Hi, next one: a pneumatic lift positioning unit for twin-belt pallet conveyors with a 320 mm track. Machine builders will buy it from us and bolt it under their own lines, wherever a robot or a person works on a pallet. The stop gates leave the pallet up to 1 mm out of place, too loose for assembly, so the unit has to lift it off the belts and hold it in the same spot every time. Plan on 400 a year.

It carries 40 kg including the pallet and lifts 59 mm at 200 mm/s. The pallet should end at least 30 mm clear of the belts, repeat within ±0.05 mm and arrive without a bang. Fitters must be able to set the lift down to 25 mm. The line gives 5 to 6 bar through two 6 mm tubes, and reads both end positions at 24 V through M8 three-pin sockets. If the air is cut, the load should sink, not drop. Expect a few lifts a minute over two shifts, so wear parts and the drive must be changeable with the unit still on the line. One fitter holds it up from below: 12 kg at most. It runs inside a guard we sell separately, which needs an M8 fixing on each side.

The rails are 45 mm wide, with 10 mm slots underneath, 290 mm apart, behind 6 mm lips. Stay inside their outer faces, within 340 mm along the line and 380 mm below them. The pallet's flat underside runs 99 mm above the rails' lower faces. Its two 12 H7 bushes end 10 mm below that underside, in opposite corners, 284 mm apart along the line and 204 mm across. Above the rails' lower faces, the gates need the other two corners: from the pallet's centre, beyond 60 mm along and 70 mm across in one, beyond 135 and 70 in the other.

---

**What the load and the air allow**

The carriage will weigh about 5.6 kg by estimate, so pallet and carriage weigh 45.6 × 9.81 = 447 N. I allow another 50 N for guide drag and the stop's spring. Taking a tenth off for seals, a 32 mm cylinder gives 804 mm² × 0.5 MPa × 0.9 = 362 N at 5 bar, which doesn't lift the load. A 40 mm cylinder gives 565 N at 5 bar and 679 N at 6 bar. That is 1.14 and 1.37 times the 497 N needed, so 40 mm it is, with 60 mm of stroke to an ISO 15552 pattern, so that customers aren't tied to one maker for a replacement.

**Keeping the pins still at full lift**

±0.05 mm means that the pallet may be free within a band of 0.10 mm, and it is located high above any guide that hangs under the rails. At full lift the pins work 114.5 mm above the upper bushes, so the guide's play is multiplied by 1 + 2 × 114.5 / span.

A compact guided cylinder with bushes spanning 60 mm would multiply it by 4.8. With 0.012 mm of play that makes 0.058 mm, and the pins' own play would bring the pallet's free corners to 0.12 mm. I put the cylinder between two separate 20 mm columns, 170 mm apart, in long sleeves. Their bushes span 156 mm and the factor falls to 2.47. The pins stand 175 mm from the lift axis and the columns 85 mm, so pure twist multiplies play by only 2.06; tilt governs. But in round bushes, tilt along the line between the columns leaves room for some twist. Together they multiply play by 2.7 at the round pin and, where the pins' own play adds most, by 2.9 at the pallet's free corners. Four columns would add four more bushes to align for no gain here.

A G7 bush closes to about H7 when pressed into an ordinary seat. On an h6 column it can then have 0.034 mm of play, and 0.034 × 2.47 = 0.084 mm leaves too little of the band for the pins. So the sintered bronze bushes go into tight 24 N6 seats, which close them under size. A piloted mandrel chosen to suit each column then sizes both bushes in line, to 0.006 to 0.012 mm of play. The mandrels go up in steps of 0.002 mm, and a pair that is still tight gets the next one.

**Catching and carrying the pallet**

The positioning plate is 304 × 238 × 15 mm, in 6061-T6. The pins' spacing sets its length. Its width leaves (290 − 45 − 238) / 2 = 3.5 mm to each rail, and two notched corners clear the gates. Ten 12 mm support bolts carry the pallet. With 200 N on each half, 110 mm out, the plate bends about 0.02 mm.

Two full round pins would jam on any pitch error beyond their play. One pin is round, 11.988 mm; the other is a diamond of 11.98 mm with two 1 mm lands set across the line between the pins. It forgives √(6² − 5.969²) − 0.5 = 0.11 mm of pitch, where 1.5 mm lands would forgive only 0.08 mm. Both taper to 9.5 mm, so they catch a pallet that is 1.25 mm out. They are case-hardened and slip into 8 H7 seats, held by nuts, so a worn one slides out. A tang on the diamond's shank fits a slot in the plate, so it can't be fitted turned the wrong way.

**Pushing without steering**

A rod screwed rigidly to the plate would fight the columns. Instead, a steel coupling tightened on the rod's shoulder ends in a 20 mm collar, which slides into a T-slotted flange under the plate. It has 0.5 mm of float to each side and 0.2 mm of end play. The collar pushes directly on the plate, and the columns alone locate it.

**A top stop that can be set**

The cylinder's own end stop can't be moved. Stop collars on the columns would have to be set equal, or the thrust would tip the table. I join the columns below the cylinder with a yoke and put one M14 × 1.5 shock absorber on the lift axis. Its cap meets an anvil screwed to the cylinder's rear face. Twenty-five turns shorten the lift by 37.5 mm, to 21.5 mm, and a lock nut holds the setting.

The worst stroke puts in less than 754 N × 11 mm = 8.3 J of thrust plus 0.9 J of motion, against the absorber's 20 J. After 11 of its 12 mm the cap's neck lands on the absorber's body, which spares the rod. The stop force then runs through yoke, columns and plate back to the cylinder, not into the rails. Across the yoke's threaded hole the stress is 754 × 170 / 4 / (46 × 20² / 6), about 10 MPa. At the bottom, the piston settles on its own cushion.

**Hanging from the rails**

Two 330 mm cross bars, 235 mm apart, hang from four M8 T-bolts. The body hangs under the bars on four M8 screws, with one dowel to each bar. The bars' ends are thinned to 15 mm, so that lip, bar and nut take 6 + 15 + 8 = 29 mm of a 30 mm bolt.

**Making 400 a year**

The body joins two 152 mm sleeves to a deck and two flanges. A solid block of 260 × 80 × 152 mm weighs 8.5 kg, most of it chips, and 400 a year is few for a steel die. I sand-cast it in A356, with 1° of draft, one core under the deck and stock on the milled faces. Each sleeve is reamed right through in one clamping.

Plate, bars, yoke and anvil are milled from 6061-T6. Both column seats in the plate are 20 H7 and bored in one set-up, because a countersunk screw centres itself and would pull a column across a loose seat. One yoke seat is 0.4 mm oversize instead, so its column is clamped where the bushes put it. The columns are hard shafting, ground and chromed to 20 h6. Bolts, pins, coupling and cap are turned.

**Air and signals**

Exhaust throttles take the two tubes. If the supply is vented, the air under the piston leaves through its throttle and the load sinks. On restart the line must fill the rod side before it lifts, or there is nothing to meter. Two magnetic switches on the barrel report the ends, and their M8 plugs are clipped under the deck. No lead crosses the moving joint. An M5 stud takes a bonding strap, and each sleeve has a blind M8 hole for the guard.

**Assembly and changing the drive**

Bushes, dowels and bars go on the body first, then the cylinder from below. The finished table is lowered 26 mm to one side and slid over the collar. Columns follow from below, then the yoke with its stop.

To change the cylinder, the fitter vents the air, takes off tubes and switches, removes the yoke, undoes the coupling flange's two M5 screws from above, props up the table, slides the flange off the collar and undoes four M6 screws through holes in the plate. The cylinder comes out downward between the columns, which stay in their bushes. Its coupling stands 54.5 mm above its seat in the body, so it drops about 60 mm, to 252 mm below the rails, and leaves sideways. Only changing the columns takes more room. Drawn downward, they would need at least 465 mm free below the rails, and the brief gives 380. Lifted out with the table, they need about 295 mm of free height above it.

**Check against the brief**

- 40 kg at 5 bar: met for a load centred on the lift axis, with a margin of 1.14, which is thin. Guide drag and the stop's spring may take 565 − 447 = 118 N in all, against the 50 N I allowed. Tight guides or an off-centre load add drag; how far off centre 40 kg may lie at 5 bar has to be worked out, and the drag tested.
- 59 mm lift: met. The first 21 mm are idle, so the pallet rises 38 mm against 30.
- 200 mm/s: to be tested. At 5 bar and full load only (565 − 497) / 1,056 mm², or 0.6 bar, is left for exhaust back pressure.
- ±0.05 mm: met when new. With all fits at their limits, the free band is 0.067 mm at the round pin, 0.071 mm at the diamond and 0.096 mm at the pallet's other two corners. Guides with up to 0.018 mm of play would bring those corners to 0.11 mm, and a diamond of 11.97 mm would take them just over 0.10 mm. Wear uses up what is left, so columns and bushes are renewed together: the guides may gain only 0.001 mm of play if all fits start at their limits, and 0.012 mm if they start at their middle. The first figure is no life for two shifts, so this stays open: closer limits for guides and pins must be settled before release.
- Catching 1 mm: met, 1.25 mm. Setting down to 25 mm: met, 21.5 mm.
- Soft arrival: within the absorber's rating; to be tested. Sinking without air: to be tested.
- Two shifts: wear to be tested. Drive, absorber, pins and support bolts changed on the line: met. Columns: open, since the brief doesn't promise the 295 mm above the table; the buyer must be asked for it. Guide bushes: missed, since the body has to come down to have new ones pressed in and sized. Each column's pair must instead come ready sized in a sleeve of its own, which is exchanged from the body with the column, given the free height above, and sits there without play; that makes the casting wider and heavier. How the sleeve is held without play and can still be drawn by a fitter, and how far the casting and its guard holes then move outward, has to be worked out.
- 12 kg: about 10 kg by estimate, to which the exchangeable sleeves will add; to be weighed with them.
- Room: met, at 304 mm along, 330 mm across (335 over the rails) and 342 mm below. Both gate corners are clear.
- Tubes, sockets and guard fixings: met.

The lowered plate stays 26 mm above the bush flanges, where ISO 13854 asks 25 mm for a finger. But the plate passes 3.5 mm from the rails, and cap and anvil close with full thrust, so the unit must not run without its guard.

The model that follows still has its bushes pressed straight into the body. It can't be released until the exchangeable sleeves are in it and the closer limits for guides and pins are settled.

design.py (build123d, millimetres) builds the pieces and their assembly, and ends with product, the parts list, where each made piece names the folder of its shop programs. Part 1 of 2:

FILE: design.py
"""Pneumatic lift positioning unit for a twin-belt pallet conveyor: 320 mm track, 40 kg pallet, 59 mm lift."""

import functools
import math

from build123d import *


# ---- Common to all pieces
LEAD_IN = 0.5  # chamfer at the mouth of a bore or seat
PITCH = {4: 0.7, 5: 0.8, 6: 1, 8: 1.25}  # ISO metric coarse
CLEARANCE = {5: 5.5, 6: 6.6, 8: 9}  # ISO 273 medium
DRILL_POINT = 118
SINK_D, SINK_DROP = 18, 1  # countersink for an M8 screw, and how far it lies under the face
SINK_HEAD, SINK_RIM = 16, 0.4  # the screw's head, DIN 7991
WASHER_T = 1

# ---- Guide columns
COLUMN_SPAN, COLUMN_SKEW = 170, -15
COLUMN_D, COLUMN_PLAY = 20, 0.009  # 20 h6 over the chrome; its two bushes are sized to it for 0.006 to 0.012 of play, and are renewed with it
COLUMN_FREE = 316  # between yoke and plate
COLUMN_SEAT = 3  # depth of the seats in plate and yoke
COLUMN_L = COLUMN_FREE + 2 * COLUMN_SEAT
COLUMN_CHAMFER = 1
COLUMN_FLATS, COLUMN_FLAT_Z, COLUMN_FLAT_H = 17, 23, 8
COLUMN_SCREW, COLUMN_SCREW_L = 8, 30  # length
COLUMN_THREAD, COLUMN_DRILLED = 22, 26
COLUMN_X = COLUMN_SPAN / 2 * math.cos(math.radians(COLUMN_SKEW))
COLUMN_Y = COLUMN_SPAN / 2 * math.sin(math.radians(COLUMN_SKEW))
COLUMNS = [(COLUMN_X, COLUMN_Y), (-COLUMN_X, -COLUMN_Y)]
BUSH_OD, BUSH_L, BUSH_FLANGE_D, BUSH_FLANGE_T = 24, 25, 28, 2  # flanged sintered bronze bush, 20 G7 x 24 s7
BUSH_TIGHT = 0.02  # its seat is 24 N6, which closes every bush under size, so that the mandrel alone sets the bore
BUSH_SEAT = BUSH_OD - BUSH_TIGHT

# ---- Positioning plate
PLATE_L, PLATE_W, PLATE_T, PLATE_R = 304, 238, 15, 3
NOTCH_FRONT, NOTCH_REAR, NOTCH_W, NOTCH_R = 23, 99, 53, 12  # room for the stop gates
BOLT_X, BOLT_Y = 110, 105
BOLT_BY_NOTCH_X, BOLT_BY_NOTCH_Y = 40, 50
BOLTS = [(i * BOLT_X, j * BOLT_Y) for i in (-1, 0, 1) for j in (-1, 0, 1) if (i, j) != (1, 1)] + [(BOLT_BY_NOTCH_X, BOLT_Y), (BOLT_X, BOLT_BY_NOTCH_Y)]
PIN_X, PIN_Y = 142, -102
PINS = [(PIN_X, PIN_Y), (-PIN_X, -PIN_Y)]
KEY_HOLE = 8  # a hex key reaches the cylinder's screws through these

# ---- Support bolts and locating pins
POST_D, POST_H, POST_FLATS = 12, 22, 10
POST_THREAD, RELIEF_D, RELIEF_W = 6, 4.6, 2  # thread relief to DIN 76
BOLT_CHAMFER, BOLT_FLAT_H = 1, 14
BOLT_STUB = 10  # the central one ends short of the piston rod
ROUND_PLAY, DIAMOND_PLAY = 0.012, 0.02  # in the pallet's 12 H7 bushes; the round pin is 12 g6, the diamond 11.98 +-0.003
ROUND_D, DIAMOND_D = POST_D - ROUND_PLAY, POST_D - DIAMOND_PLAY
# At full lift the pins stand 114.5 over bushes that span 156, which multiplies the guide's play by 2.5: 0.022, and 0.030 at most. With the pins' play
# and some twist the pallet is free by 0.036 at the round pin and 0.042 at the diamond. At the limits of all fits that is 0.067 and 0.071, and 0.096 at
# the pallet's other two corners: it repeats within +-0.05.
PIN_TIP_D, PIN_TAPER_H = 9.5, 4
PIN_FLAT_Z, PIN_FLAT_H = 2, 6  # the flats leave the shoulder whole
PIN_SEAT, PIN_SEAT_PLAY, PIN_LEAD_IN, PIN_SHANK, PIN_STUB = 8, 0.02, 0.3, 13, 23  # 8 H7/g6, so that a worn pin slides out
PIN_UNDERCUT_D, PIN_UNDERCUT_W = 7.4, 1.3  # run-out for the grinding wheel
DIAMOND_H, DIAMOND_LAND, DIAMOND_ANGLE, DIAMOND_ROOT = 12, 1, 30, 0.8
DIAMOND_FOOT_D, DIAMOND_FOOT_H = 11.8, 11  # only the lands touch the bush
DIAMOND_TURN = math.degrees(math.atan2(PIN_Y, PIN_X)) + 90  # its lands lie across the line between the pins
TANG_SLOT_W, TANG_SLOT_L, TANG_SLOT_R = 6.5, 9.5, 2  # two flats on its shank make a tang, which this slot under its seat clocks
DIAMOND_SEAT_DEPTH, DIAMOND_SEAT_DRILLED, PIN_SEAT_DRILL = 8.5, 9, PIN_SEAT - 0.3  # the drill's point leads the tang in
TANG_DROP = DIAMOND_SEAT_DEPTH - DIAMOND_ROOT  # tang and slot begin so far under the plate's top, and the tang's root stays clear of the seat's floor
TANG_PLAY = 0.15  # the pin can turn 1.8 degrees each way, where its lands still forgive 0.08 of pitch
TANG_W = TANG_SLOT_W - TANG_PLAY

# ---- Floating rod coupling: it is tightened on the rod's shoulder, and its collar slides into the flange's T-slot from +y
COLLAR_D, COLLAR_T, COUPLING_D, COUPLING_L = 20, 4, 17, 24.5
COUPLING_FLATS, COUPLING_FLAT_H = 15, 8
COUPLING_MOUTH, COUPLING_MOUTH_L = 12.5, 2.5  # clears the end of the rod's thread
SIDE_FLOAT, END_PLAY = 0.5, 0.2
KEEPER_L, KEEPER_W, KEEPER_T, KEEPER_R = 40, 28, 8, 5  # the coupling flange
KEEPER_PLAY, HOOK_TRAVEL = 0.2, 26  # its pocket in the plate clocks it, and runs on toward +y to let the collar in
RECESS_L, RECESS_NEAR, RECESS_FAR = KEEPER_L + KEEPER_PLAY, -(KEEPER_W + KEEPER_PLAY) / 2, HOOK_TRAVEL + COLLAR_D / 2 + 2
KEEPER_SCREW, KEEPER_SCREW_L, KEEPER_SCREW_X = 5, 20, 14
KEEPER_SCREWS = [(KEEPER_SCREW_X, 0), (-KEEPER_SCREW_X, 0)]

# ---- Yoke, shock absorber and stop cap
YOKE_W, YOKE_T, YOKE_STRAIGHT, YOKE_END_R, YOKE_R = 60, 20, 110, 12, 10
YOKE_SPARES, YOKE_SPARE_THREAD = [(-21, 20), (-28, -8)], 5  # spare holes, for a sensor holder
YOKE_FLOAT = 0.4  # the -x seat is so much wider, and its column is clamped where the bushes put it
YOKE_SEATS = [(COLUMN_SPAN / 2, COLUMN_D), (-COLUMN_SPAN / 2, COLUMN_D + YOKE_FLOAT)]
YOKE_SCREW_L, YOKE_CBORE, YOKE_CBORE_DEPTH = 25, 15, 9.5
ABSORBER_D, ABSORBER_PITCH, ABSORBER_L = 14, 1.5, 67
ABSORBER_ROD, ABSORBER_STROKE = 4, 12
ABSORBER_ROD_OUT = 22
ABSORBER_RESERVE = 1  # the cap's neck lands on the body so far before the stroke ends, and takes the thrust off the rod
CAP_TRAVEL = ABSORBER_STROKE - ABSORBER_RESERVE
SETTING_TURNS = 25  # screwed up so far, the absorber leaves little more than the idle travel
ABSORBER_BORE, ABSORBER_WALL, ABSORBER_GLAND, ABSORBER_PISTON, ABSORBER_KEY = 9, 10, 10, 8, 6
SPRING_OD, SPRING_WIRE, SPRING_L = 8, 0.8, ABSORBER_L - ABSORBER_WALL - ABSORBER_GLAND - ABSORBER_PISTON
CAP_D, CAP_T, CAP_NECK_D, CAP_NECK_H = 25, 12, 16, 13
CAP_BORE, CAP_BORE_DEPTH = 4.1, ABSORBER_ROD_OUT - CAP_TRAVEL
CAP_SCREW, CAP_SCREW_L, CAP_SCREW_Z = 4, 5, 5

# ---- Cross bars and T-bolts
RAIL_SLOTS = 290  # 10 mm slots of the conveyor's 45 mm rails
BAR_SPAN, BAR_L, BAR_W, BAR_H = 235, 330, 25, 35
BAR_DEEP_L, BAR_END_H = 242, 15
BAR_DROP = 56  # from the plate's top to the bars' top, lowered
BAR_SCREW, BAR_SCREW_L, BAR_SCREW_Y, BAR_SPARE_Y = 8, 25, 20, 35
DOWEL_D, DOWEL_L, DOWEL_TIGHT, DOWEL_PLAY, DOWEL_DEPTH = 6, 20, 0.03, 0.02, 13  # ISO 8734; tight in the body, free in the bar
T_BOLT, T_BOLT_L, RAIL_LIP = 8, 30, 6
T_HEAD_L, T_HEAD_TOP, T_HEAD_W, T_HEAD_H, T_CROWN_H, T_NECK_H = 19, 10, 10, 5.5, 1.5, 3
T_NECK_W, T_CROWN_W, T_COLLAR_D, T_COLLAR_H = 9.4, 7, 9.8, 1.5  # the neck's two corners stop the head's quarter turn in the slot

# ---- Base body; its origin is on the lift axis, level with the bar seats, where the mould parts
DRAFT, CAST_FILLET, CAST_EDGE, STOCK = 1, 3, 2, 2
BODY_L, BODY_W, FLANGE_T = 260, 80, 10
PIER_X = (BAR_SPAN - BAR_W) / 2 - 0.1  # shoulder that squares each bar
DECK_TOP, ARCH_TOP, ARCH_W, ARCH_R = 31, 17, 150, 5
SEAT_Z, SEAT_W, SEAT_L, SEAT_R, CHANNEL_W = 26, 56, 62, 10, 64  # the cylinder's milled seat, in a cast channel under the deck
BRIDGE_TOP, BRIDGE_W = 41, 76  # the deck rises over that channel
SLEEVE_D, SLEEVE_L = 36, 104  # diameter at its lower end
PAD_X, PAD_Y, PAD_R = 24, (-8.5, 16.5), 3  # flat for the guard, from the sleeve's axis
CHEEK_L = 11  # flat on the sleeve's outer side, in line with the flange; it has the sleeve's draft
TOE_D, TOE_ANGLE = 35, 35  # both flats run out in a cone at the sleeve's lower end
RIB_T, RIB_REACH, RIB_BOTTOM, RIB_KNEE, RIB_SLOPE, RIB_R, RIB_EDGE, RIB_TOE = 9, 31.5, -84, -64, 20, 10, 1.5, -100
BOSS_D, BOSS_TOP = 34, 48  # with its bush's flange it stays 26 under the lowered plate; ISO 13854 asks 25 for a finger
GUSSET_T, GUSSET_REACH, GUSSET_H = 7, 30, 15
SPOT_D, SPOT_DEPTH = 15, 1.5  # spot faces for screw heads
CYLINDER_SCREW_L, CYLINDER_CBORE, CYLINDER_CBORE_DEPTH = 20, 11, 6
GUARD_SCREW, GUARD_SCREW_L, GUARD_SPACER_D, GUARD_SPACER = 8, 10, 15, 1.6
GUARD_X, GUARD_Y, GUARD_Z, GUARD_SPOT = 106, -12, -61, 16
GUARD_THREAD, GUARD_DEPTH = 10.3, 12.2  # blind, clear of the column's bore
STUD, STUD_L, STUD_OUT, STUD_X, STUD_Y, STUD_Z = 5, 16, 8.5, 76, -46, 5  # for the bonding strap
STUD_PAD, STUD_THREAD, STUD_DEPTH = 13, 9, 10.5  # a cast pad keeps its hole blind, clear of the column's bore

# ---- Air cylinder, ISO 15552, 40 x 60; its origin is on the front face
BORE, STROKE = 40, 60
LEAST_BAR, MOST_BAR = 5, 6  # supply for the rated pallet; 4 bar serves up to 30 kg
CYLINDER_L, END_CAP_L = 105 + STROKE, 30
TIE_SQUARE, TIE_THREAD = 38, 6
TIES = [(i * TIE_SQUARE / 2, j * TIE_SQUARE / 2) for i in (-1, 1) for j in (-1, 1)]
END_CAP_FLATS, END_CAP_FLAT_W, END_CAP_LOBE = 51, 24.5, 14
DRAIN_W, DRAIN_H = 1, 6
BARREL_D, BARREL_LOBE, BARREL_FLATS, BARREL_FLAT_W = 45, 8.6, 47, 13.5
PILOT_D, PILOT_PLAY, PILOT_FRONT, PILOT_REAR = 35, 0.1, 21, 4
ROD_D, ROD_OUT, ROD_THREAD, ROD_PITCH, ROD_THREAD_L, ROD_FLATS, ROD_FLAT_H = 16, 30, 12, 1.25, 24, 13, 7
SPIGOT_L = 4  # each cap enters the barrel so far
PISTON_L = CYLINDER_L - 2 * END_CAP_L - 2 * SPIGOT_L - STROKE
PISTON_Z = -CYLINDER_L + END_CAP_L + SPIGOT_L  # its underside, rod in
PISTON_D, LIP_ROOT, LIP_W, LIP_Z = 39.4, 32, 4, 2.5
BAND_ID, BAND_W, MAGNET_ID, MAGNET_W = 36, 8, 28, 5
CUSHION_D, CUSHION_L, CHAMBER_D, CHAMBER_FLOOR = 20, 16, 22, 8
CUSHION_SEAL_OD, CUSHION_SEAL_W, CUSHION_SEAL_Z = 28, 5, 26
ROD_BUSH_OD, ROD_BUSH_L, ROD_SEAL_OD, ROD_SEAL_L, ROD_SEAL_Z = 18, 20, 24, 7, 13
O_RING_CORD, O_RING_ROOT, O_RING_GROOVE = 1.5, 37.6, 2
PORT_D, PORT_PITCH, PORT_DEPTH, PORT_BORE, PORT_X, PORT_Z = 13.16, 1.337, 10, 6, -5, 15  # G1/4
NEEDLE_D, NEEDLE_PITCH, NEEDLE_L, NEEDLE_X, BLEED_D, BLEED_Y = 5, 0.5, 9, 8, 2, 14
TIE_HEAD_D, TIE_HEAD_L, TIE_SCREW_L, TIE_DEPTH = 10, 18, 28, 13
SLOT_FLOOR, SLOT_TOP, SLOT_W, SLOT_Y = 22, 26, 5, 4.5  # switch slots
SWITCH_L, SWITCH_H = 26, 6

# ---- Anvil; its origin is on the lift axis, on its top face
ANVIL_W, ANVIL_REACH, ANVIL_T, ANVIL_R = 54, 52, 18, 5
ANVIL_SPARE_AT, ANVIL_SPARE_D = (40, -7), 11  # spare hole
ANVIL_SCREW_L, ANVIL_CBORE_DEPTH, ANVIL_RECESS = 20, 8, 4.5
ANVIL_SPOT_D, ANVIL_SPOT_DEPTH = 30, 1  # the stop cap lands on this spot face

# ---- Throttles and the switches' plugs
THROTTLE_D, THROTTLE_L = 18, 27
THROTTLE_STUB, THROTTLE_RING, THROTTLE_BANJO, THROTTLE_STEM, THROTTLE_HEX = 8, 1.5, 20, 11, 14
THROTTLE_EYE, THROTTLE_ARM, THROTTLE_ARM_D, THROTTLE_SWIVEL = 14, 24, 12, 45
TUBE_D, TUBE_BORE, TUBE_GRIP = 6, 4, 12  # push-in port for the line's 6 x 4 tube
MATE_D, MATE_L, MATE_CORE, MATE_PIN, MATE_PIN_R = 8, 6.5, 5.4, 1, 1.7  # M8 connector face, IEC 61076-2-104
PLUG_D, PLUG_GRIP, PLUG_L, BOOT_D, LEAD_D = 10, 14, 24, 4, 2.5
CLIP_W, CLIP_T, CLIP_GAP, CLIP_BEND, CLIP_HOLE, CLIP_EYE, CLIP_END = 10, 1.2, 0.2, 1, 4.4, 13, 18  # nylon P-clip
CLIP_LEGS = 2 * CLIP_T + CLIP_GAP
CLIP_AT, CLIP_SCREW, CLIP_SCREW_L, CLIP_WASHER_T = (54, 33), 4, 12, 0.8  # one screw holds both clips under the deck's rear edge
CLIP_THREAD, CLIP_DEPTH = 8, 9.5

# ---- Heights in the lowered pose
YOKE_Z = ABSORBER_L  # the yoke's top, flush with the absorber
PLATE_Z = YOKE_Z + COLUMN_FREE + PLATE_T  # the plate's top
BODY_Z = PLATE_Z - BAR_DROP - BAR_H
CYLINDER_Z = BODY_Z + SEAT_Z
ANVIL_Z = CYLINDER_Z - CYLINDER_L
COLLAR_Z = CYLINDER_Z + ROD_OUT + COUPLING_L  # the plate rests on the collar
RECESS_DEPTH = COLLAR_Z - (PLATE_Z - PLATE_T)
CAP_Z = YOKE_Z + CAP_TRAVEL
LIFT = ANVIL_Z - ANVIL_T + ANVIL_SPOT_DEPTH - (YOKE_Z + CAP_NECK_H + CAP_T)

UP = (Align.CENTER, Align.CENTER, Align.MIN)
DOWN = (Align.CENTER, Align.CENTER, Align.MAX)
SLOPE = math.tan(math.radians(DRAFT))


# ======== Sketches and features that several pieces share


def half_section(*points):
    """A turned piece's section, as (radius, z)."""
    with BuildSketch(Plane.XZ) as section:
        Polygon(*points, align=None)
    return section.sketch


def rounded_outline(corners):
    """A flat outline through (x, y, corner radius)."""
    with BuildSketch() as outline:
        Polygon(*[(x, y) for x, y, _ in corners], align=None)
        for x, y, radius in corners:
            if radius:
                fillet(outline.vertices().sort_by_distance((x, y, 0))[0], radius)
    return outline.sketch


def tangent_angle(x, y, r, big_r):
    """Direction, in radians, of the radii that end on the line that touches a circle of big_r at the origin and one of r at (x, y), on their left."""
    return math.atan2(y, x) + math.acos((big_r - r) / math.hypot(x, y))


def bore(d, depth, lead=LEAD_IN):
    """Cutter for a hole down from z = 0 with a lead-in."""
    r = d / 2
    with BuildPart() as cutter:
        revolve(half_section((0, 0), (r + lead, 0), (r, -lead), (r, -depth), (0, -depth)), Axis.Z)
    return cutter.part


def drilled(d, depth):
    """Cutter for a blind hole down from z = 0 that ends in the drill's point."""
    point = d / 2 / math.tan(math.radians(DRILL_POINT / 2))
    with BuildPart() as cutter:
        revolve(half_section((0, 0), (d / 2, 0), (d / 2, -depth), (0, -depth - point)), Axis.Z)
    return cutter.part


def tapped(d, thread, depth):
    """Cutter for a blind tapped hole down from z = 0."""
    with BuildPart() as cutter:
        add(drilled(d - PITCH[d], depth))
        Cylinder(d / 2, thread, align=DOWN)
    return cutter.part


def countersunk(depth):
    """Cutter for a column screw, down from z = 0."""
    r, hole = SINK_D / 2, CLEARANCE[COLUMN_SCREW] / 2
    with BuildPart() as cutter:
        revolve(half_section((0, 0), (r, 0), (r, -SINK_DROP), (hole, hole - r - SINK_DROP), (hole, -depth), (0, -depth)), Axis.Z)
    return cutter.part


def spanner_flats(across, height, z=0):
    """Cutter for two flats that face +x and -x."""
    with BuildPart() as cutter:
        with Locations((across, 0, z), (-across, 0, z)):
            Box(across, 2 * across, height, align=UP)
    return cutter.part


def facing(point, way):
    """A place whose z points along way."""
    return Location(Plane(origin=point, z_dir=way))


def flipped(x, y, z):
    """A place whose z points down."""
    return Location((x, y, z), (180, 0, 0))


# ======== Base body


def sleeve_outline():
    """The +x sleeve at the parting, about its own axis: a round, drawn out to its cheek and to the guard's flat."""
    grown = SLEEVE_L * SLOPE
    big_r, r = SLEEVE_D / 2 + grown, PAD_R + grown
    x, low, high = PAD_X - PAD_R, PAD_Y[0] + PAD_R, PAD_Y[1] - PAD_R
    cheek = (CHEEK_L, r - big_r)
    a, b, down = tangent_angle(x, high, r, big_r), math.atan2(cheek[0] - x, low - cheek[1]), -math.pi / 2
    on = lambda cx, cy, radius, turn: (cx + radius * math.cos(turn), cy + radius * math.sin(turn))
    with BuildSketch() as outline:
        with BuildLine():
            ThreePointArc(on(0, 0, big_r, a), (-big_r, 0), (0, -big_r))
            Line((0, -big_r), on(*cheek, r, down))
            ThreePointArc(on(*cheek, r, down), on(*cheek, r, (down + b) / 2), on(*cheek, r, b))
            Line(on(*cheek, r, b), on(x, low, r, b))
            ThreePointArc(on(x, low, r, b), on(x, low, r, b / 2), (x + r, low))
            Line((x + r, low), (x + r, high))
            ThreePointArc((x + r, high), on(x, high, r, a / 2), on(x, high, r, a))
            Line(on(x, high, r, a), on(0, 0, big_r, a))
        make_face()
    return outline.sketch


def drafted(sketch, above, below):
    """A sketch on the parting, drawn up and down with draft."""
    with BuildPart() as shape:
        extrude(sketch, amount=below, taper=DRAFT)
        mirror(about=Plane.XY, mode=Mode.REPLACE)
        if above:
            extrude(sketch, amount=above, taper=DRAFT)
    return shape.part


def sleeve_casting():
    """The +x sleeve with its rib, below the parting, about its own axis."""
    root = RIB_REACH - RIB_KNEE * math.tan(math.radians(RIB_SLOPE))
    inside, outside, rise = SLEEVE_D / 2 - CAST_FILLET, SLEEVE_D / 2 + CAST_FILLET, math.tan(math.radians(TOE_ANGLE))
    side = rounded_outline([(0, 0, 0), (0, RIB_TOE, 0), (inside, RIB_TOE, 0), (outside, RIB_BOTTOM, RIB_R), (RIB_REACH, RIB_BOTTOM, 0), (RIB_REACH + (RIB_KNEE - RIB_BOTTOM) * SLOPE, RIB_KNEE, RIB_R), (root, 0, 0)])
    width = RIB_T - 2 * RIB_BOTTOM * SLOPE
    with BuildSketch() as plan:
        add(sleeve_outline())
        Rectangle(width, 2 * root, align=(Align.CENTER, Align.MIN))
        fillet([v for v in plan.vertices() if abs(abs(v.X) - width / 2) < 0.01 and v.Y < root], CAST_EDGE)
    with BuildPart() as sleeve:
        extrude(Plane.YZ * side, amount=RIB_T, both=True)
        add(drafted(plan.sketch, 0, SLEEVE_L), mode=Mode.INTERSECT)
        fillet([e for e in sleeve.edges() if e.center().Y > RIB_REACH - 1 and abs(e.center().X) > 1 and RIB_BOTTOM < e.center().Z < -1], RIB_EDGE)
        add(drafted(sleeve_outline(), 0, SLEEVE_L + STOCK))
        end = -SLEEVE_L - 2 * STOCK
        revolve(half_section((TOE_D / 2 - 2 * STOCK / rise, end), (SLEEVE_D, end), (SLEEVE_D, (SLEEVE_D - TOE_D / 2) * rise - SLEEVE_L)), Axis.Z, mode=Mode.SUBTRACT)
    return sleeve.part


def sleeve_root():
    """The +x sleeve with the fillet that it has under the flange."""
    with BuildPart() as root:
        add(sleeve_casting())
        Cylinder(BODY_W, FLANGE_T, align=DOWN)
        corner = root.edges().filter_by_position(Axis.Z, -FLANGE_T - 0.01, 0.01 - FLANGE_T).filter_by(Plane.XY)
        fillet([e for e in corner if e.length < math.pi * BODY_W], CAST_FILLET)
    return root.part


def boss_casting():
    """The +x guide boss with its two gussets, standing on z = 0."""
    high = BOSS_TOP + STOCK - DECK_TOP
    root, crest = GUSSET_T / 2, GUSSET_T / 2 - 2 * GUSSET_H * SLOPE
    flank = [(GUSSET_T, -1, 0), (GUSSET_T, 0, 0), (root, 0, CAST_EDGE), (crest, GUSSET_H, 0)]
    section = rounded_outline(flank + [(-y, z, r) for y, z, r in reversed(flank)])
    with BuildPart() as gusset:
        revolve(half_section((0, 0), (GUSSET_REACH, 0), (BOSS_D / 2 - 1, GUSSET_H), (0, GUSSET_H)), Axis.Z)
        extrude(Plane.YZ * section, amount=GUSSET_REACH + 1, dir=(1, 0, 0), mode=Mode.INTERSECT)
    with BuildPart() as boss:
        Cone(BOSS_D / 2, BOSS_D / 2 - high * SLOPE, high, align=UP)
        Cylinder(BOSS_D / 2 + CAST_EDGE + 0.1, 1, align=DOWN)
        fillet(boss.edges().filter_by(GeomType.CIRCLE).filter_by(lambda e: abs(e.radius - BOSS_D / 2) < 0.01), CAST_EDGE)
        with Locations(Rot(Z=90), Rot(Z=180 + COLUMN_SKEW)):
            add(gusset.part)
    return boss.part


def sleeve_neck():
    """The fillet that joins the +x sleeve to the deck's underside, about the sleeve's axis."""
    r = SLEEVE_D / 2 + (SLEEVE_L - ARCH_TOP) * SLOPE
    top, wide, low = ARCH_TOP + 1, r + 2 * CAST_FILLET, ARCH_TOP - 2 * CAST_FILLET
    with BuildPart() as neck:
        revolve(Plane.XZ * rounded_outline([(0, low, 0), (r - LEAD_IN, low, 0), (r, ARCH_TOP, CAST_FILLET), (wide, ARCH_TOP, 0), (wide, top, 0), (0, top, 0)]), Axis.Z)
    return neck.part


def through_profile(half, length):
    """A profile along y, from its +x half as (x, z, corner radius)."""
    with BuildPart() as profile:
        extrude(Plane.XZ * rounded_outline(half + [(-x, z, r) for x, z, r in reversed(half)]), amount=length / 2, both=True)
    return profile.part


def arch_room(depth):
    """The room under the deck, between the piers, with the channel for the cylinder."""
    low, high, roof = ARCH_W / 2 + depth * SLOPE, ARCH_W / 2 - ARCH_TOP * SLOPE, SEAT_Z - STOCK
    channel = [(CHANNEL_W / 2 + (roof - ARCH_TOP) * 2 * SLOPE, ARCH_TOP, CAST_FILLET), (CHANNEL_W / 2, roof, CAST_FILLET)]
    return through_profile([(low, -depth, 0), (high, ARCH_TOP, ARCH_R), *channel], 2 * BODY_W)


def above_deck():
    """The room over the deck and its bridge."""
    toe = BRIDGE_W / 2 + BRIDGE_TOP - DECK_TOP
    return through_profile([(BRIDGE_W / 2, BRIDGE_TOP, ARCH_R), (toe, DECK_TOP, ARCH_R), (BODY_L, DECK_TOP, 0), (BODY_L, BOSS_TOP, 0)], 2 * BODY_W)


def stud_pad():
    """It stands out of the +x sleeve, across the parting."""
    face, root = STUD_Y - STOCK, COLUMN_Y - BUSH_OD / 2
    left, right = STUD_X - STUD_PAD / 2, STUD_X + STUD_PAD / 2
    cheek = COLUMN_Y - SLEEVE_D / 2 - SLEEVE_L * SLOPE
    plan = rounded_outline([(left, root, 0), (left, face, CAST_EDGE), (right, face, CAST_EDGE), (right, cheek - 1, CAST_FILLET), (right + 2 * CAST_FILLET, cheek + 1, 0), (right, root, 0)])
    return drafted(plan, STUD_PAD / 2 + STUD_Z, STUD_PAD / 2 - STUD_Z)


@functools.cache
def body_casting():
    """The body as it leaves the sand, with stock on the faces that are milled."""
    with BuildSketch() as flange:
        RectangleRounded(BODY_L, BODY_W, CAST_EDGE)
    with BuildSketch() as deck:
        Rectangle(2 * (PIER_X + STOCK), BODY_W)
    with BuildPart() as necks:
        with PolarLocations(0, 2), Locations(COLUMNS[0]):
            add(sleeve_neck())
        extrude(deck.sketch, amount=DECK_TOP, taper=DRAFT, mode=Mode.INTERSECT)
    below = FLANGE_T + 2 * CAST_FILLET
    with BuildPart() as casting:
        with PolarLocations(0, 2), Locations(COLUMNS[0]):
            add(sleeve_root())
        add(drafted(flange.sketch, 0, below), mode=Mode.INTERSECT)
        add(drafted(flange.sketch, STOCK, FLANGE_T))
        extrude(deck.sketch, amount=BRIDGE_TOP + 1, taper=DRAFT)
        add(above_deck(), mode=Mode.SUBTRACT)
        fillet([e for e in casting.edges().filter_by(Axis.Y) if abs(e.center().Z - STOCK) < 0.01 and abs(e.center().X) < PIER_X + 2 * STOCK], CAST_FILLET)
        add(arch_room(below), mode=Mode.SUBTRACT)
        with PolarLocations(0, 2), Locations(COLUMNS[0]):
            add(sleeve_casting())
            add(drafted(sleeve_outline(), DECK_TOP, 1))
        add(necks.part)
        with PolarLocations(0, 2), Locations((*COLUMNS[0], DECK_TOP)):
            add(boss_casting())
        add(stud_pad())
    return casting.part


def make_base_body():
    with BuildPart() as body:
        add(body_casting())
        # Milled faces: bar seats with their shoulders, both ends of the sleeves, the cylinder's seat
        with PolarLocations(0, 2), Locations((PIER_X, 0, 0)):
            Box(BODY_L, 2 * BODY_W, BOSS_TOP, align=(Align.MIN, Align.CENTER, Align.MIN), mode=Mode.SUBTRACT)
        with Locations((0, 0, BOSS_TOP), flipped(0, 0, -SLEEVE_L)):
            Box(BODY_L, 2 * BODY_W, 2 * STOCK, align=UP, mode=Mode.SUBTRACT)
        with BuildSketch(Plane.XY.offset(SEAT_Z)):
            RectangleRounded(SEAT_W, SEAT_L, SEAT_R)
        extrude(amount=-2 * STOCK, mode=Mode.SUBTRACT)
        # One bore through each sleeve, 24 N6, holds its two bushes in line; the seat for the cylinder's collar is 35 H11
        with Locations(*COLUMNS), Locations((0, 0, BOSS_TOP), flipped(0, 0, -SLEEVE_L)):
            add(bore(BUSH_SEAT, SLEEVE_L), mode=Mode.SUBTRACT)
        with Locations(flipped(0, 0, SEAT_Z)):
            add(bore(PILOT_D, DECK_TOP), mode=Mode.SUBTRACT)
        with Locations(*[(x, y, BRIDGE_TOP) for x, y in TIES]):
            CounterBoreHole(CLEARANCE[TIE_THREAD] / 2, CYLINDER_CBORE / 2, CYLINDER_CBORE_DEPTH, DECK_TOP)
        with Locations(flipped(*CLIP_AT, ARCH_TOP)):
            add(tapped(CLIP_SCREW, CLIP_THREAD, CLIP_DEPTH), mode=Mode.SUBTRACT)
        # A dowel and two screws for each bar
        with GridLocations(BAR_SPAN, 0, 2, 1):
            add(bore(DOWEL_D - DOWEL_TIGHT, FLANGE_T), mode=Mode.SUBTRACT)
        with GridLocations(BAR_SPAN, 2 * BAR_SCREW_Y, 2, 2), Locations(flipped(0, 0, -FLANGE_T)):
            CounterBoreHole(CLEARANCE[BAR_SCREW] / 2, SPOT_D / 2, SPOT_DEPTH, FLANGE_T)
        # Guard screws and bonding stud
        with PolarLocations(0, 2), Locations(facing((GUARD_X, GUARD_Y, GUARD_Z), (1, 0, 0))):
            Cylinder(GUARD_SPOT / 2, STOCK, align=UP, mode=Mode.SUBTRACT)
            add(tapped(GUARD_SCREW, GUARD_THREAD, GUARD_DEPTH), mode=Mode.SUBTRACT)
        with Locations(facing((STUD_X, STUD_Y, STUD_Z), (0, -1, 0))):
            Cylinder(STUD_PAD, 2 * STOCK, align=UP, mode=Mode.SUBTRACT)
            add(tapped(STUD, STUD_THREAD, STUD_DEPTH), mode=Mode.SUBTRACT)
    return body.part


# ======== The other made pieces


def make_cross_bar():
    with BuildPart() as bar:
        Box(BAR_W, BAR_L, BAR_H, align=UP)
        with GridLocations(0, BAR_L, 1, 2):
            Box(BAR_W, BAR_L - BAR_DEEP_L, BAR_H - BAR_END_H, align=UP, mode=Mode.SUBTRACT)
        with Locations((0, 0, BAR_H)), GridLocations(0, RAIL_SLOTS, 1, 2):
            add(bore(CLEARANCE[T_BOLT], BAR_END_H), mode=Mode.SUBTRACT)
        with GridLocations(0, 2 * BAR_SCREW_Y, 1, 2):
            Hole(BAR_SCREW / 2)
        with GridLocations(0, 2 * BAR_SPARE_Y, 1, 2):
            Hole(BAR_SCREW / 2)
        with Locations(flipped(0, 0, 0)):  # the dowel's hole
            add(bore(DOWEL_D + DOWEL_PLAY, DOWEL_DEPTH), mode=Mode.SUBTRACT)
            add(drilled(DOWEL_D - 0.2, DOWEL_DEPTH + 1), mode=Mode.SUBTRACT)
    return bar.part


def plate_corners():
    x, y = PLATE_L / 2, PLATE_W / 2
    return [
        (-x, y, PLATE_R), (x - NOTCH_REAR, y, PLATE_R), (x - NOTCH_REAR, y - NOTCH_W, NOTCH_R), (x, y - NOTCH_W, PLATE_R),
        (x, -y, PLATE_R), (NOTCH_FRONT - x, -y, PLATE_R), (NOTCH_FRONT - x, NOTCH_W - y, NOTCH_R), (-x, NOTCH_W - y, PLATE_R),
    ]


def recess_corners():
    x = RECESS_L / 2
    return [(-x, RECESS_NEAR, KEEPER_R), (x, RECESS_NEAR, KEEPER_R), (x, RECESS_FAR, KEEPER_R), (-x, RECESS_FAR, KEEPER_R)]


def tang_slot_corners():
    """Counter-clockwise, where the slot lies in the plate."""
    place = Pos(*PINS[1], 0) * Rot(Z=DIAMOND_TURN)
    points = [(place * Pos(i * TANG_SLOT_W / 2, j * TANG_SLOT_L / 2)).position for i, j in ((-1, -1), (1, -1), (1, 1), (-1, 1))]
    return [(point.X, point.Y, TANG_SLOT_R) for point in points]


def make_positioning_plate():
    with BuildPart() as plate:
        extrude(rounded_outline(plate_corners()), amount=PLATE_T, dir=(0, 0, -1))
        with Locations(*COLUMNS):
            add(countersunk(PLATE_T), mode=Mode.SUBTRACT)
        with Locations(*[flipped(x, y, -PLATE_T) for x, y in COLUMNS]):  # both seats are 20 H7, and hold the columns to their pitch against the countersunk screws' side pull
            add(bore(COLUMN_D, COLUMN_SEAT), mode=Mode.SUBTRACT)
        with Locations(PINS[0]):
            add(bore(PIN_SEAT, PLATE_T, lead=PIN_LEAD_IN), mode=Mode.SUBTRACT)
        with Locations(PINS[1]):  # the diamond pin's seat, with the slot for its tang below
            add(bore(PIN_SEAT, DIAMOND_SEAT_DEPTH, lead=PIN_LEAD_IN), mode=Mode.SUBTRACT)
            add(drilled(PIN_SEAT_DRILL, DIAMOND_SEAT_DRILLED), mode=Mode.SUBTRACT)
        extrude(Plane.XY.offset(-PLATE_T) * rounded_outline(tang_slot_corners()), amount=PLATE_T - TANG_DROP, dir=(0, 0, 1), mode=Mode.SUBTRACT)
        extrude(Plane.XY.offset(-PLATE_T) * rounded_outline(recess_corners()), amount=RECESS_DEPTH, dir=(0, 0, 1), mode=Mode.SUBTRACT)  # pocket for the coupling flange
        with Locations(*BOLTS):
            Hole(POST_THREAD / 2)
        with Locations(*TIES):
            Hole(KEY_HOLE / 2)
        with Locations(*KEEPER_SCREWS):
            Hole(CLEARANCE[KEEPER_SCREW] / 2)
    return plate.part


def make_guide_column():
    with BuildPart() as column:
        Cylinder((COLUMN_D - COLUMN_PLAY) / 2, COLUMN_L, align=UP)
        chamfer(column.edges().filter_by(GeomType.CIRCLE), COLUMN_CHAMFER)
        with Locations((0, 0, COLUMN_L), flipped(0, 0, 0)):
            add(tapped(COLUMN_SCREW, COLUMN_THREAD, COLUMN_DRILLED), mode=Mode.SUBTRACT)
        add(spanner_flats(COLUMN_FLATS, COLUMN_FLAT_H, COLUMN_FLAT_Z), mode=Mode.SUBTRACT)
    return column.part


def yoke_corners():
    """Each end is a round about its column, met by two slanted flanks."""
    x, y = YOKE_STRAIGHT / 2, YOKE_W / 2
    turn = tangent_angle(COLUMN_SPAN / 2 - x, -y, YOKE_END_R, 0)
    tip = COLUMN_SPAN / 2 + YOKE_END_R / math.cos(turn)
    return [(-tip, 0, YOKE_END_R), (-x, y, YOKE_R), (x, y, YOKE_R), (tip, 0, YOKE_END_R), (x, -y, YOKE_R), (-x, -y, YOKE_R)]


def make_yoke():
    with BuildPart() as yoke:
        extrude(rounded_outline(yoke_corners()), amount=YOKE_T, dir=(0, 0, -1))
        for x, seat in YOKE_SEATS:
            with Locations((x, 0, 0)):
                add(bore(seat, COLUMN_SEAT), mode=Mode.SUBTRACT)
            with Locations(flipped(x, 0, -YOKE_T)):
                CounterBoreHole(CLEARANCE[COLUMN_SCREW] / 2, YOKE_CBORE / 2, YOKE_CBORE_DEPTH, YOKE_T)
        add(bore(ABSORBER_D, YOKE_T), mode=Mode.SUBTRACT)  # tapped M14 x 1.5
        with Locations(*YOKE_SPARES):
            Hole(YOKE_SPARE_THREAD / 2)
    return yoke.part


def anvil_corners():
    half = ANVIL_W / 2
    return [(-half, half, ANVIL_R), (ANVIL_REACH, half, ANVIL_R), (ANVIL_REACH, -half, ANVIL_R), (-half, -half, ANVIL_R)]


def make_anvil():
    with BuildPart() as anvil:
        extrude(rounded_outline(anvil_corners()), amount=ANVIL_T, dir=(0, 0, -1))
        add(bore(PILOT_D, ANVIL_RECESS), mode=Mode.SUBTRACT)  # takes the cylinder's rear collar
        with Locations(*[flipped(x, y, -ANVIL_T) for x, y in TIES]):
            CounterBoreHole(CLEARANCE[TIE_THREAD] / 2, CYLINDER_CBORE / 2, ANVIL_CBORE_DEPTH, ANVIL_T)
        with Locations((0, 0, -ANVIL_T)):
            Cylinder(ANVIL_SPOT_D / 2, ANVIL_SPOT_DEPTH, align=UP, mode=Mode.SUBTRACT)
        with Locations(ANVIL_SPARE_AT):
            Hole(ANVIL_SPARE_D / 2)
    return anvil.part


def stub_section(start, end):
    """A threaded stub from z = start down to z = end, with its relief and chamfer."""
    r, root = POST_THREAD / 2, RELIEF_D / 2
    return [(0, end), (root, end), (r, end + r - root), (r, start - RELIEF_W), (root, start - RELIEF_W), (root, start)]


def make_support_bolt():
    r = POST_D / 2
    with BuildPart() as bolt:
        revolve(half_section(*stub_section(0, -BOLT_STUB), (r, 0), (r, POST_H - BOLT_CHAMFER), (r - BOLT_CHAMFER, POST_H), (0, POST_H)), Axis.Z)
        add(spanner_flats(POST_FLATS, BOLT_FLAT_H), mode=Mode.SUBTRACT)
    return bolt.part


def pin_section(head):
    r, seat, neck = head / 2, (PIN_SEAT - PIN_SEAT_PLAY) / 2, PIN_UNDERCUT_D / 2
    shank = [(seat - LEAD_IN, -PIN_SHANK), (seat, LEAD_IN - PIN_SHANK), (seat, -PIN_UNDERCUT_W), (neck, -PIN_UNDERCUT_W), (neck, 0)]
    return half_section(*stub_section(-PIN_SHANK, -PIN_STUB), *shank, (r, 0), (r, POST_H - PIN_TAPER_H), (PIN_TIP_D / 2, POST_H), (0, POST_H))


def make_round_pin():
    with BuildPart() as pin:
        revolve(pin_section(ROUND_D), Axis.Z)
        add(spanner_flats(POST_FLATS, PIN_FLAT_H, PIN_FLAT_Z), mode=Mode.SUBTRACT)
    return pin.part


def diamond_corners():
    """The rhombus that leaves a land of the pin's round at +x and at -x."""
    slope = math.tan(math.radians(DIAMOND_ANGLE))
    x = math.sqrt(DIAMOND_D**2 - DIAMOND_LAND**2) / 2 + DIAMOND_LAND / 2 / slope
    return [(-x, 0, 0), (0, x * slope, 0), (x, 0, 0), (0, -x * slope, 0)]


def make_diamond_pin():
    with BuildPart() as relief:
        with BuildSketch(Plane.XY.offset(POST_H - DIAMOND_H)):
            Circle(POST_D)
            add(rounded_outline(diamond_corners()[::-1]), mode=Mode.SUBTRACT)
        extrude(amount=DIAMOND_H)
        fillet(relief.edges().group_by(Axis.Z)[0].filter_by(GeomType.LINE), DIAMOND_ROOT)
    with BuildPart() as flats:  # the tang's, parallel to the lands
        add(spanner_flats(TANG_W, PIN_STUB - TANG_DROP, -PIN_STUB))
        fillet(flats.edges().group_by(Axis.Z)[-1].filter_by(Axis.Y), DIAMOND_ROOT)
    with BuildPart() as pin:
        revolve(pin_section(DIAMOND_D), Axis.Z)
        add(relief.part, mode=Mode.SUBTRACT)
        add(flats.part, mode=Mode.SUBTRACT)
        add(ring(DIAMOND_FOOT_D, 2 * POST_D, DIAMOND_FOOT_H), mode=Mode.SUBTRACT)
    return pin.part


def make_rod_coupling():
    with BuildPart() as coupling:
        Cylinder(COLLAR_D / 2, COLLAR_T, align=DOWN)
        Cylinder(COUPLING_D / 2, COUPLING_L, align=DOWN)
        ends = coupling.edges().filter_by(GeomType.CIRCLE).group_by(Axis.Z)
        chamfer(ends[0] + ends[-1], LEAD_IN)
        with Locations(flipped(0, 0, -COUPLING_L)):
            CounterBoreHole(ROD_THREAD / 2, COUPLING_MOUTH / 2, COUPLING_MOUTH_L, COUPLING_L)
        add(spanner_flats(COUPLING_FLATS, COUPLING_FLAT_H, -COUPLING_L), mode=Mode.SUBTRACT)
    return coupling.part


def make_coupling_flange():
    with BuildPart() as flange:
        with BuildSketch():
            RectangleRounded(KEEPER_L, KEEPER_W, KEEPER_R)
        extrude(amount=-KEEPER_T)
        for width, depth in ((COLLAR_D, COLLAR_T + END_PLAY), (COUPLING_D, KEEPER_T)):  # the T-slot
            with BuildSketch():
                with Locations((0, KEEPER_W / 2)):
                    SlotCenterToCenter(KEEPER_W, width + 2 * SIDE_FLOAT, rotation=90)
            extrude(amount=-depth, mode=Mode.SUBTRACT)
        with Locations(*KEEPER_SCREWS):
            Hole(KEEPER_SCREW / 2)
    return flange.part


def make_stop_cap():
    with BuildPart() as cap:
        Cylinder(CAP_NECK_D / 2, CAP_NECK_H, align=UP)
        with Locations((0, 0, CAP_NECK_H)):
            Cylinder(CAP_D / 2, CAP_T, align=UP)
        with Locations(flipped(0, 0, 0)):  # the absorber's rod bears on its flat floor
            add(bore(CAP_BORE, CAP_BORE_DEPTH), mode=Mode.SUBTRACT)
        with Locations(facing((0, 0, CAP_SCREW_Z), (0, -1, 0))):  # tapped right through
            Cylinder(CAP_SCREW / 2, CAP_D, mode=Mode.SUBTRACT)
    return cap.part


def end_cap(pilot):
    """What both caps share: the mounting face is z = 0, the barrel lies toward -z, the port faces +y."""
    flats, inner = END_CAP_FLATS / 2, -END_CAP_L - SPIGOT_L
    with BuildPart() as cap:
        with BuildSketch() as outline:
            Rectangle(END_CAP_FLATS, END_CAP_FLATS)
            chamfer(outline.vertices(), flats - END_CAP_FLAT_W / 2)
            with Locations(*TIES):
                Circle(END_CAP_LOBE / 2)
        extrude(amount=-END_CAP_L)
        Cylinder((PILOT_D - PILOT_PLAY) / 2, pilot, align=UP)
        chamfer(cap.edges().group_by(Axis.Z)[-1], LEAD_IN)
        Cylinder((BORE - PILOT_PLAY) / 2, -inner, align=DOWN)
        with Locations((0, 0, (inner - END_CAP_L - O_RING_GROOVE) / 2)):
            add(ring(O_RING_ROOT, BORE, O_RING_GROOVE), mode=Mode.SUBTRACT)
        with Locations((0, 0, -CHAMBER_FLOOR)):
            Cylinder(CHAMBER_D / 2, END_CAP_L, align=DOWN, mode=Mode.SUBTRACT)
        with Locations((0, 0, -CUSHION_SEAL_Z)):
            Cylinder(CUSHION_SEAL_OD / 2, CUSHION_SEAL_W, align=DOWN, mode=Mode.SUBTRACT)
        with Locations(*TIES):
            Cylinder(TIE_HEAD_D / 2 + 0.1, TIE_HEAD_L, align=DOWN, mode=Mode.SUBTRACT)
            Cylinder(TIE_THREAD / 2 + 0.1, END_CAP_L, align=DOWN, mode=Mode.SUBTRACT)
        with PolarLocations(math.hypot(*TIES[0]) + DRAIN_W / 2, 4, 45):  # drain slits across the lobes
            Box(DRAIN_W, END_CAP_LOBE + 2 * DRAIN_W, DRAIN_H, align=DOWN, mode=Mode.SUBTRACT)
        with Locations(facing((PORT_X, flats, -PORT_Z), (0, -1, 0))):
            Cylinder(PORT_D / 2, PORT_DEPTH, align=UP, mode=Mode.SUBTRACT)
            Cylinder(PORT_BORE / 2, flats, align=UP, mode=Mode.SUBTRACT)
        with Locations(facing((NEEDLE_X, flats, -PORT_Z), (0, -1, 0))):  # the cushion's air bleeds past the needle to the port
            Cylinder(NEEDLE_D / 2, NEEDLE_L, align=UP, mode=Mode.SUBTRACT)
            Cylinder(BLEED_D / 2, flats, align=UP, mode=Mode.SUBTRACT)
        with Locations((NEEDLE_X, BLEED_Y, 1 - PORT_Z)):
            Cylinder(BLEED_D / 2 - 0.1, END_CAP_L, align=DOWN, mode=Mode.SUBTRACT)
    return cap.part


def make_front_cap():
    with BuildPart() as cap:
        add(end_cap(PILOT_FRONT))
        Cylinder(ROD_D / 2 + 0.2, 2 * END_CAP_L, mode=Mode.SUBTRACT)
        with Locations((0, 0, -CHAMBER_FLOOR)):
            Cylinder(ROD_BUSH_OD / 2, ROD_BUSH_L, align=UP, mode=Mode.SUBTRACT)
        with Locations((0, 0, ROD_SEAL_Z)):
            Cylinder(ROD_SEAL_OD / 2, ROD_SEAL_L, align=UP, mode=Mode.SUBTRACT)
    return cap.part


def make_rear_cap():
    with BuildPart() as cap:
        add(end_cap(PILOT_REAR))
        mirror(about=Plane.XY, mode=Mode.REPLACE)
    return cap.part


def make_barrel():
    length = CYLINDER_L - 2 * END_CAP_L
    with BuildPart() as barrel:
        with BuildSketch():
            Circle(BARREL_D / 2)
            Rectangle(BARREL_FLATS, BARREL_FLAT_W)
            Rectangle(BARREL_FLAT_W, BARREL_FLATS)
            with Locations(*TIES):
                Circle(BARREL_LOBE / 2)
            with PolarLocations(BARREL_D / 2, 4, 45):
                Rectangle(BARREL_LOBE / 2, BARREL_LOBE / 2)
            Rectangle(SLOT_TOP, 2 * (SLOT_Y + SLOT_W), align=(Align.MIN, Align.CENTER))
            with Locations((SLOT_FLOOR, SLOT_Y), (SLOT_FLOOR, -SLOT_Y)):
                Rectangle(SLOT_W, SLOT_W, align=(Align.MIN, Align.CENTER), mode=Mode.SUBTRACT)
            Circle(BORE / 2, mode=Mode.SUBTRACT)
            with Locations(*TIES):
                Circle(TIE_THREAD / 2, mode=Mode.SUBTRACT)
        extrude(amount=-length)
    return barrel.part


def make_tie_screw():
    with BuildPart() as screw:
        Cylinder(TIE_HEAD_D / 2, TIE_HEAD_L - LEAD_IN, align=UP)
        Cylinder(TIE_THREAD / 2, TIE_SCREW_L, align=DOWN)
        with Locations((0, 0, TIE_HEAD_L - TIE_DEPTH)):
            Cylinder(TIE_THREAD / 2, TIE_DEPTH, align=UP, mode=Mode.SUBTRACT)
    return screw.part


def make_piston_rod():
    """From the piston's underside at z = 0; a cushion spigot stands on each side of the piston."""
    shoulder = ROD_OUT - PISTON_Z
    with BuildPart() as spigot:
        Cylinder((CUSHION_D - PILOT_PLAY) / 2, CUSHION_L, align=UP)
        chamfer(spigot.edges().group_by(Axis.Z)[-1], 1.5)
    with BuildPart() as rod:
        Cylinder(ROD_THREAD / 2, shoulder + ROD_THREAD_L, align=UP)
        chamfer(rod.edges().group_by(Axis.Z)[-1], 1)
        with Locations((0, 0, PISTON_L)):
            Cylinder(ROD_D / 2, shoulder - PISTON_L, align=UP)
        with Locations((0, 0, PISTON_L), flipped(0, 0, 0)):
            add(spigot.part)
        add(spanner_flats(ROD_FLATS, ROD_FLAT_H, shoulder - ROD_FLAT_H), mode=Mode.SUBTRACT)
    return rod.part


def make_piston():
    with BuildPart() as piston:
        add(ring(ROD_THREAD, PISTON_D, PISTON_L))
        with Locations((0, 0, LIP_Z), (0, 0, PISTON_L - LIP_Z - LIP_W)):
            add(ring(LIP_ROOT, BORE, LIP_W), mode=Mode.SUBTRACT)
        with Locations((0, 0, (PISTON_L - BAND_W) / 2)):
            add(ring(BAND_ID, BORE, BAND_W), mode=Mode.SUBTRACT)
        with Locations((0, 0, (PISTON_L - MAGNET_W) / 2)):
            add(ring(MAGNET_ID, BORE, MAGNET_W), mode=Mode.SUBTRACT)
    return piston.part


def lip_seal(inner, outer, width):
    """A U-ring on z = 0, open toward +z."""
    a, b, lip = inner / 2, outer / 2, (outer - inner) / 8
    with BuildPart() as seal:
        revolve(half_section((a, 0), (b, 0), (b, width), (b - lip, width), ((a + b) / 2, width / 2), (a + lip, width), (a, width)), Axis.Z)
    return seal.part


def make_cap_o_ring():
    with BuildPart() as o_ring:
        Torus((O_RING_ROOT + BORE) / 4, O_RING_CORD / 2)
    return o_ring.part


def make_cushion_needle():
    reach = END_CAP_FLATS / 2 - BLEED_Y + BLEED_D
    with BuildPart() as needle:
        revolve(half_section((0, -1), (NEEDLE_D / 2, -1), (NEEDLE_D / 2, 1 - NEEDLE_L), (BLEED_D / 2 - 0.2, 1 - NEEDLE_L), (BLEED_D / 4, -reach), (0, -reach)), Axis.Z)
        Box(NEEDLE_D, 0.8, 4, mode=Mode.SUBTRACT)
    return needle.part


# ======== Other bought parts


def ring(inner, outer, height):
    with BuildPart() as part:
        Cylinder(outer / 2, height, align=UP)
        Cylinder(inner / 2, height, align=UP, mode=Mode.SUBTRACT)
    return part.part


def hexagon(across, height, z=0):
    with BuildPart() as prism:
        with BuildSketch(Plane.XY.offset(z)):
            RegularPolygon(across / 2, 6, major_radius=False)
        extrude(amount=height)
    return prism.part


def shank(d, length):
    return [(0, -length), (d / 2 - 0.6, -length), (d / 2, 0.6 - length)]


def cap_screw(d, length):  # ISO 4762
    head, key = {4: (7, 3), 5: (8.5, 4), 6: (10, 5), 8: (13, 6)}[d]
    with BuildPart() as screw:
        revolve(half_section(*shank(d, length), (d / 2, 0), (head / 2, 0), (head / 2, 0.9 * d), (head / 2 - 0.1 * d, d), (0, d)), Axis.Z)
        add(hexagon(key, d, 0.45 * d), mode=Mode.SUBTRACT)
    return screw.part


def make_column_screw():  # DIN 7991 M8
    head, key = SINK_HEAD, 5
    with BuildPart() as screw:
        revolve(half_section(*shank(COLUMN_SCREW, COLUMN_SCREW_L), (COLUMN_SCREW / 2, (COLUMN_SCREW - head) / 2 - SINK_RIM), (head / 2, -SINK_RIM), (head / 2, 0), (0, 0)), Axis.Z)
        add(hexagon(key, -3.5), mode=Mode.SUBTRACT)
    return screw.part


def make_guard_screw():  # ISO 7380 M8
    head, high, rim, key = 14, 4.4, 0.7, 5
    with BuildPart() as screw:
        with BuildSketch(Plane.XZ):
            with BuildLine():
                Polyline((3.2, high), (0, high), *shank(GUARD_SCREW, GUARD_SCREW_L), (GUARD_SCREW / 2, 0), (head / 2, 0), (head / 2, rim))
                RadiusArc((head / 2, rim), (3.2, high), -7.5)
            make_face()
        revolve(axis=Axis.Z)
        add(hexagon(key, -2.8, high), mode=Mode.SUBTRACT)
    return screw.part

def set_screw(d, length):  # ISO 4026
    with BuildPart() as screw:
        revolve(half_section(*shank(d, length), (d / 2, 0), (0, 0)), Axis.Z)
        add(hexagon(d / 2, -d / 2), mode=Mode.SUBTRACT)
    return screw.part


def nut(d, across, height):
    r, corner = across / 2, across / 10
    with BuildPart() as part:
        add(hexagon(across, height))
        revolve(half_section((d / 2, 0), (r, 0), (r + corner, 0.6 * corner), (r + corner, height - 0.6 * corner), (r, height), (d / 2, height)), Axis.Z, mode=Mode.INTERSECT)
    return part.part


def flange_nut(d):  # DIN 6923; its height is its thread's diameter
    across, flange, rim = {6: (10, 14.2, 1.1), 8: (13, 17.9, 1.2)}[d]
    with BuildPart() as part:
        add(nut(d, across, d))
        revolve(half_section((d / 2, 0), (flange / 2, 0), (flange / 2, rim), (across / 2 - 0.5, 2 * rim), (d / 2, 2 * rim)), Axis.Z)
    return part.part


def quarter_turn_square(across):
    """A square with two opposite corners rounded away."""
    half, corner, round_off = across / 2, across / 10, across / 2 - 0.2
    return rounded_outline([(-half, -half, corner), (half, -half, round_off), (half, half, corner), (-half, half, round_off)])


def make_t_bolt():
    """The head's underside is z = 0; it lies across the rail's slot."""
    with BuildPart() as bolt:
        with BuildSketch(Plane.YZ):
            Polygon((-T_HEAD_L / 2, 0), (T_HEAD_L / 2, 0), (T_HEAD_L / 2, 1), (T_HEAD_TOP / 2, T_HEAD_H), (-T_HEAD_TOP / 2, T_HEAD_H), (-T_HEAD_L / 2, 1), align=None)
        extrude(amount=T_HEAD_W / 2, both=True)
        chamfer(bolt.edges().filter_by(Plane.YZ).filter_by_position(Axis.Z, 0.2, T_HEAD_H + 1), 0.7)
        extrude(Plane.XY.offset(T_HEAD_H) * quarter_turn_square(T_CROWN_W), amount=T_CROWN_H, dir=(0, 0, 1))
        chamfer(bolt.edges().group_by(Axis.Z)[-1], 0.3)
        extrude(quarter_turn_square(T_NECK_W), amount=T_NECK_H, dir=(0, 0, -1))
        collar, under = T_COLLAR_D / 2, -T_NECK_H - T_COLLAR_H
        revolve(half_section(*shank(T_BOLT, T_BOLT_L), (T_BOLT / 2, under), (collar, under), (collar, -T_NECK_H), (0, -T_NECK_H)), Axis.Z)
    return bolt.part


def make_dowel():
    with BuildPart() as dowel:
        Cylinder(DOWEL_D / 2, DOWEL_L, align=UP)
        chamfer(dowel.edges().filter_by(GeomType.CIRCLE), 0.6)
    return dowel.part


def make_guide_bush():
    """Its flange stands on z = 0."""
    with BuildPart() as bush:
        add(ring(COLUMN_D, BUSH_FLANGE_D, BUSH_FLANGE_T))
        with Locations((0, 0, BUSH_FLANGE_T - BUSH_L)):
            add(ring(COLUMN_D, BUSH_OD, BUSH_L))
        ends = bush.edges().filter_by(GeomType.CIRCLE).group_by(Axis.Z)
        chamfer(ends[0] + ends[-1], 0.4)
    return bush.part


def make_absorber_body():
    with BuildPart() as body:
        Cylinder(ABSORBER_D / 2, ABSORBER_L, align=UP)
        chamfer(body.edges().filter_by(GeomType.CIRCLE), 0.8)
        add(hexagon(ABSORBER_KEY, ABSORBER_KEY), mode=Mode.SUBTRACT)  # for setting the lift
        with Locations((0, 0, ABSORBER_WALL)):
            Cylinder(ABSORBER_BORE / 2, ABSORBER_L - ABSORBER_WALL - ABSORBER_GLAND, align=UP, mode=Mode.SUBTRACT)
            Cylinder(ABSORBER_ROD / 2 + 0.03, ABSORBER_L, align=UP, mode=Mode.SUBTRACT)
    return body.part


def make_absorber_rod():
    """From the top of its piston at z = 0."""
    with BuildPart() as rod:
        Cylinder(ABSORBER_BORE / 2 - 0.03, ABSORBER_PISTON, align=DOWN)
        Cylinder(ABSORBER_ROD / 2, ABSORBER_GLAND + ABSORBER_ROD_OUT, align=UP)
        chamfer(rod.edges().group_by(Axis.Z)[-1], 0.3)
    return rod.part


def make_throttle_stem():
    """The hollow screw with its needle; the port's face is z = 0."""
    shoulder = THROTTLE_RING + THROTTLE_BANJO
    with BuildPart() as stem:
        revolve(half_section(*shank(PORT_D, THROTTLE_STUB), (PORT_D / 2, THROTTLE_RING), (THROTTLE_STEM / 2, THROTTLE_RING), (THROTTLE_STEM / 2, shoulder), (0, shoulder)), Axis.Z)
        add(hexagon(THROTTLE_HEX, THROTTLE_L - shoulder - 1.5, shoulder))
        Cylinder(NEEDLE_D / 2, THROTTLE_L, align=UP)
        with Locations((0, 0, THROTTLE_L)):
            Box(NEEDLE_D, 0.8, 2, mode=Mode.SUBTRACT)
        with Locations((0, 0, THROTTLE_EYE + TUBE_BORE)):
            Cylinder(PORT_BORE / 2, THROTTLE_L + THROTTLE_STUB, align=DOWN, mode=Mode.SUBTRACT)
        with Locations(facing((0, 0, THROTTLE_EYE), (1, 0, 0))):
            Cylinder(TUBE_BORE / 2, THROTTLE_STEM, align=UP, mode=Mode.SUBTRACT)
    return stem.part


def make_throttle_banjo():
    """It swivels on the stem; the tube comes from +x."""
    with BuildPart() as banjo:
        with Locations((0, 0, THROTTLE_RING)):
            Cylinder(THROTTLE_D / 2, THROTTLE_BANJO, align=UP)
        with Locations(facing((THROTTLE_ARM, 0, THROTTLE_EYE), (-1, 0, 0))):
            Cylinder(THROTTLE_ARM_D / 2, THROTTLE_ARM, align=UP)
            Cylinder(TUBE_D / 2, TUBE_GRIP, align=UP, mode=Mode.SUBTRACT)
            Cylinder(TUBE_BORE / 2, THROTTLE_ARM, align=UP, mode=Mode.SUBTRACT)
        Cylinder(THROTTLE_STEM / 2, THROTTLE_L, align=UP, mode=Mode.SUBTRACT)
    return banjo.part


def plug_nose():
    """The threaded shroud of an M8 plug, with its key and three pins, standing on z = 0."""
    shroud = MATE_CORE + 0.2
    with BuildPart() as nose:
        add(ring(shroud, MATE_D, MATE_L))
        with Locations((0, shroud / 2, 0)):
            Box(0.7, 0.7, MATE_L, align=UP)
        with PolarLocations(MATE_PIN_R, 3, 30):
            Cylinder(MATE_PIN / 2, MATE_L - 1, align=UP)
        Cylinder(MATE_D / 2, 1, align=DOWN)
    return nose.part


def make_switch_plug():
    """Its shoulder is z = 0; the lead leaves its boot toward -z."""
    with BuildPart() as plug:
        revolve(half_section((0, 0), (PLUG_D / 2, 0), (PLUG_D / 2, -PLUG_GRIP), (BOOT_D / 2, -PLUG_L), (0, -PLUG_L)), Axis.Z)
        add(plug_nose())
    return plug.part


def make_plug_clip():
    """Drawn closed: its lower leg lies on z = 0, the plug runs along y above x = 0, and the screw is at +x."""
    loop, bend = (PLUG_D + CLIP_T) / 2, CLIP_BEND + CLIP_T / 2
    axis, upper = loop + CLIP_T / 2, CLIP_LEGS - CLIP_T / 2
    fall = math.degrees(math.asin((axis - upper - bend) / (loop + bend)))
    knee = (loop + bend) * math.cos(math.radians(fall))
    with BuildPart() as clip:
        with BuildLine(Plane.XZ) as path:
            Line((CLIP_END, CLIP_T / 2), (0, CLIP_T / 2))
            CenterArc((0, axis), loop, -90, -270 - fall)
            CenterArc((knee, upper + bend), bend, 180 - fall, 90 + fall)
            Line((knee, upper), (CLIP_END, upper))
        with BuildSketch(Plane((CLIP_END, 0, CLIP_T / 2), (0, 1, 0), (-1, 0, 0))):
            Rectangle(CLIP_W, CLIP_T)
        sweep(path=path.line)
        with Locations((CLIP_EYE, 0)):
            Hole(CLIP_HOLE / 2, PLUG_D)
        fillet(clip.edges().filter_by(Axis.Z).group_by(Axis.X)[-1], 0.4 * CLIP_W)
    return clip.part
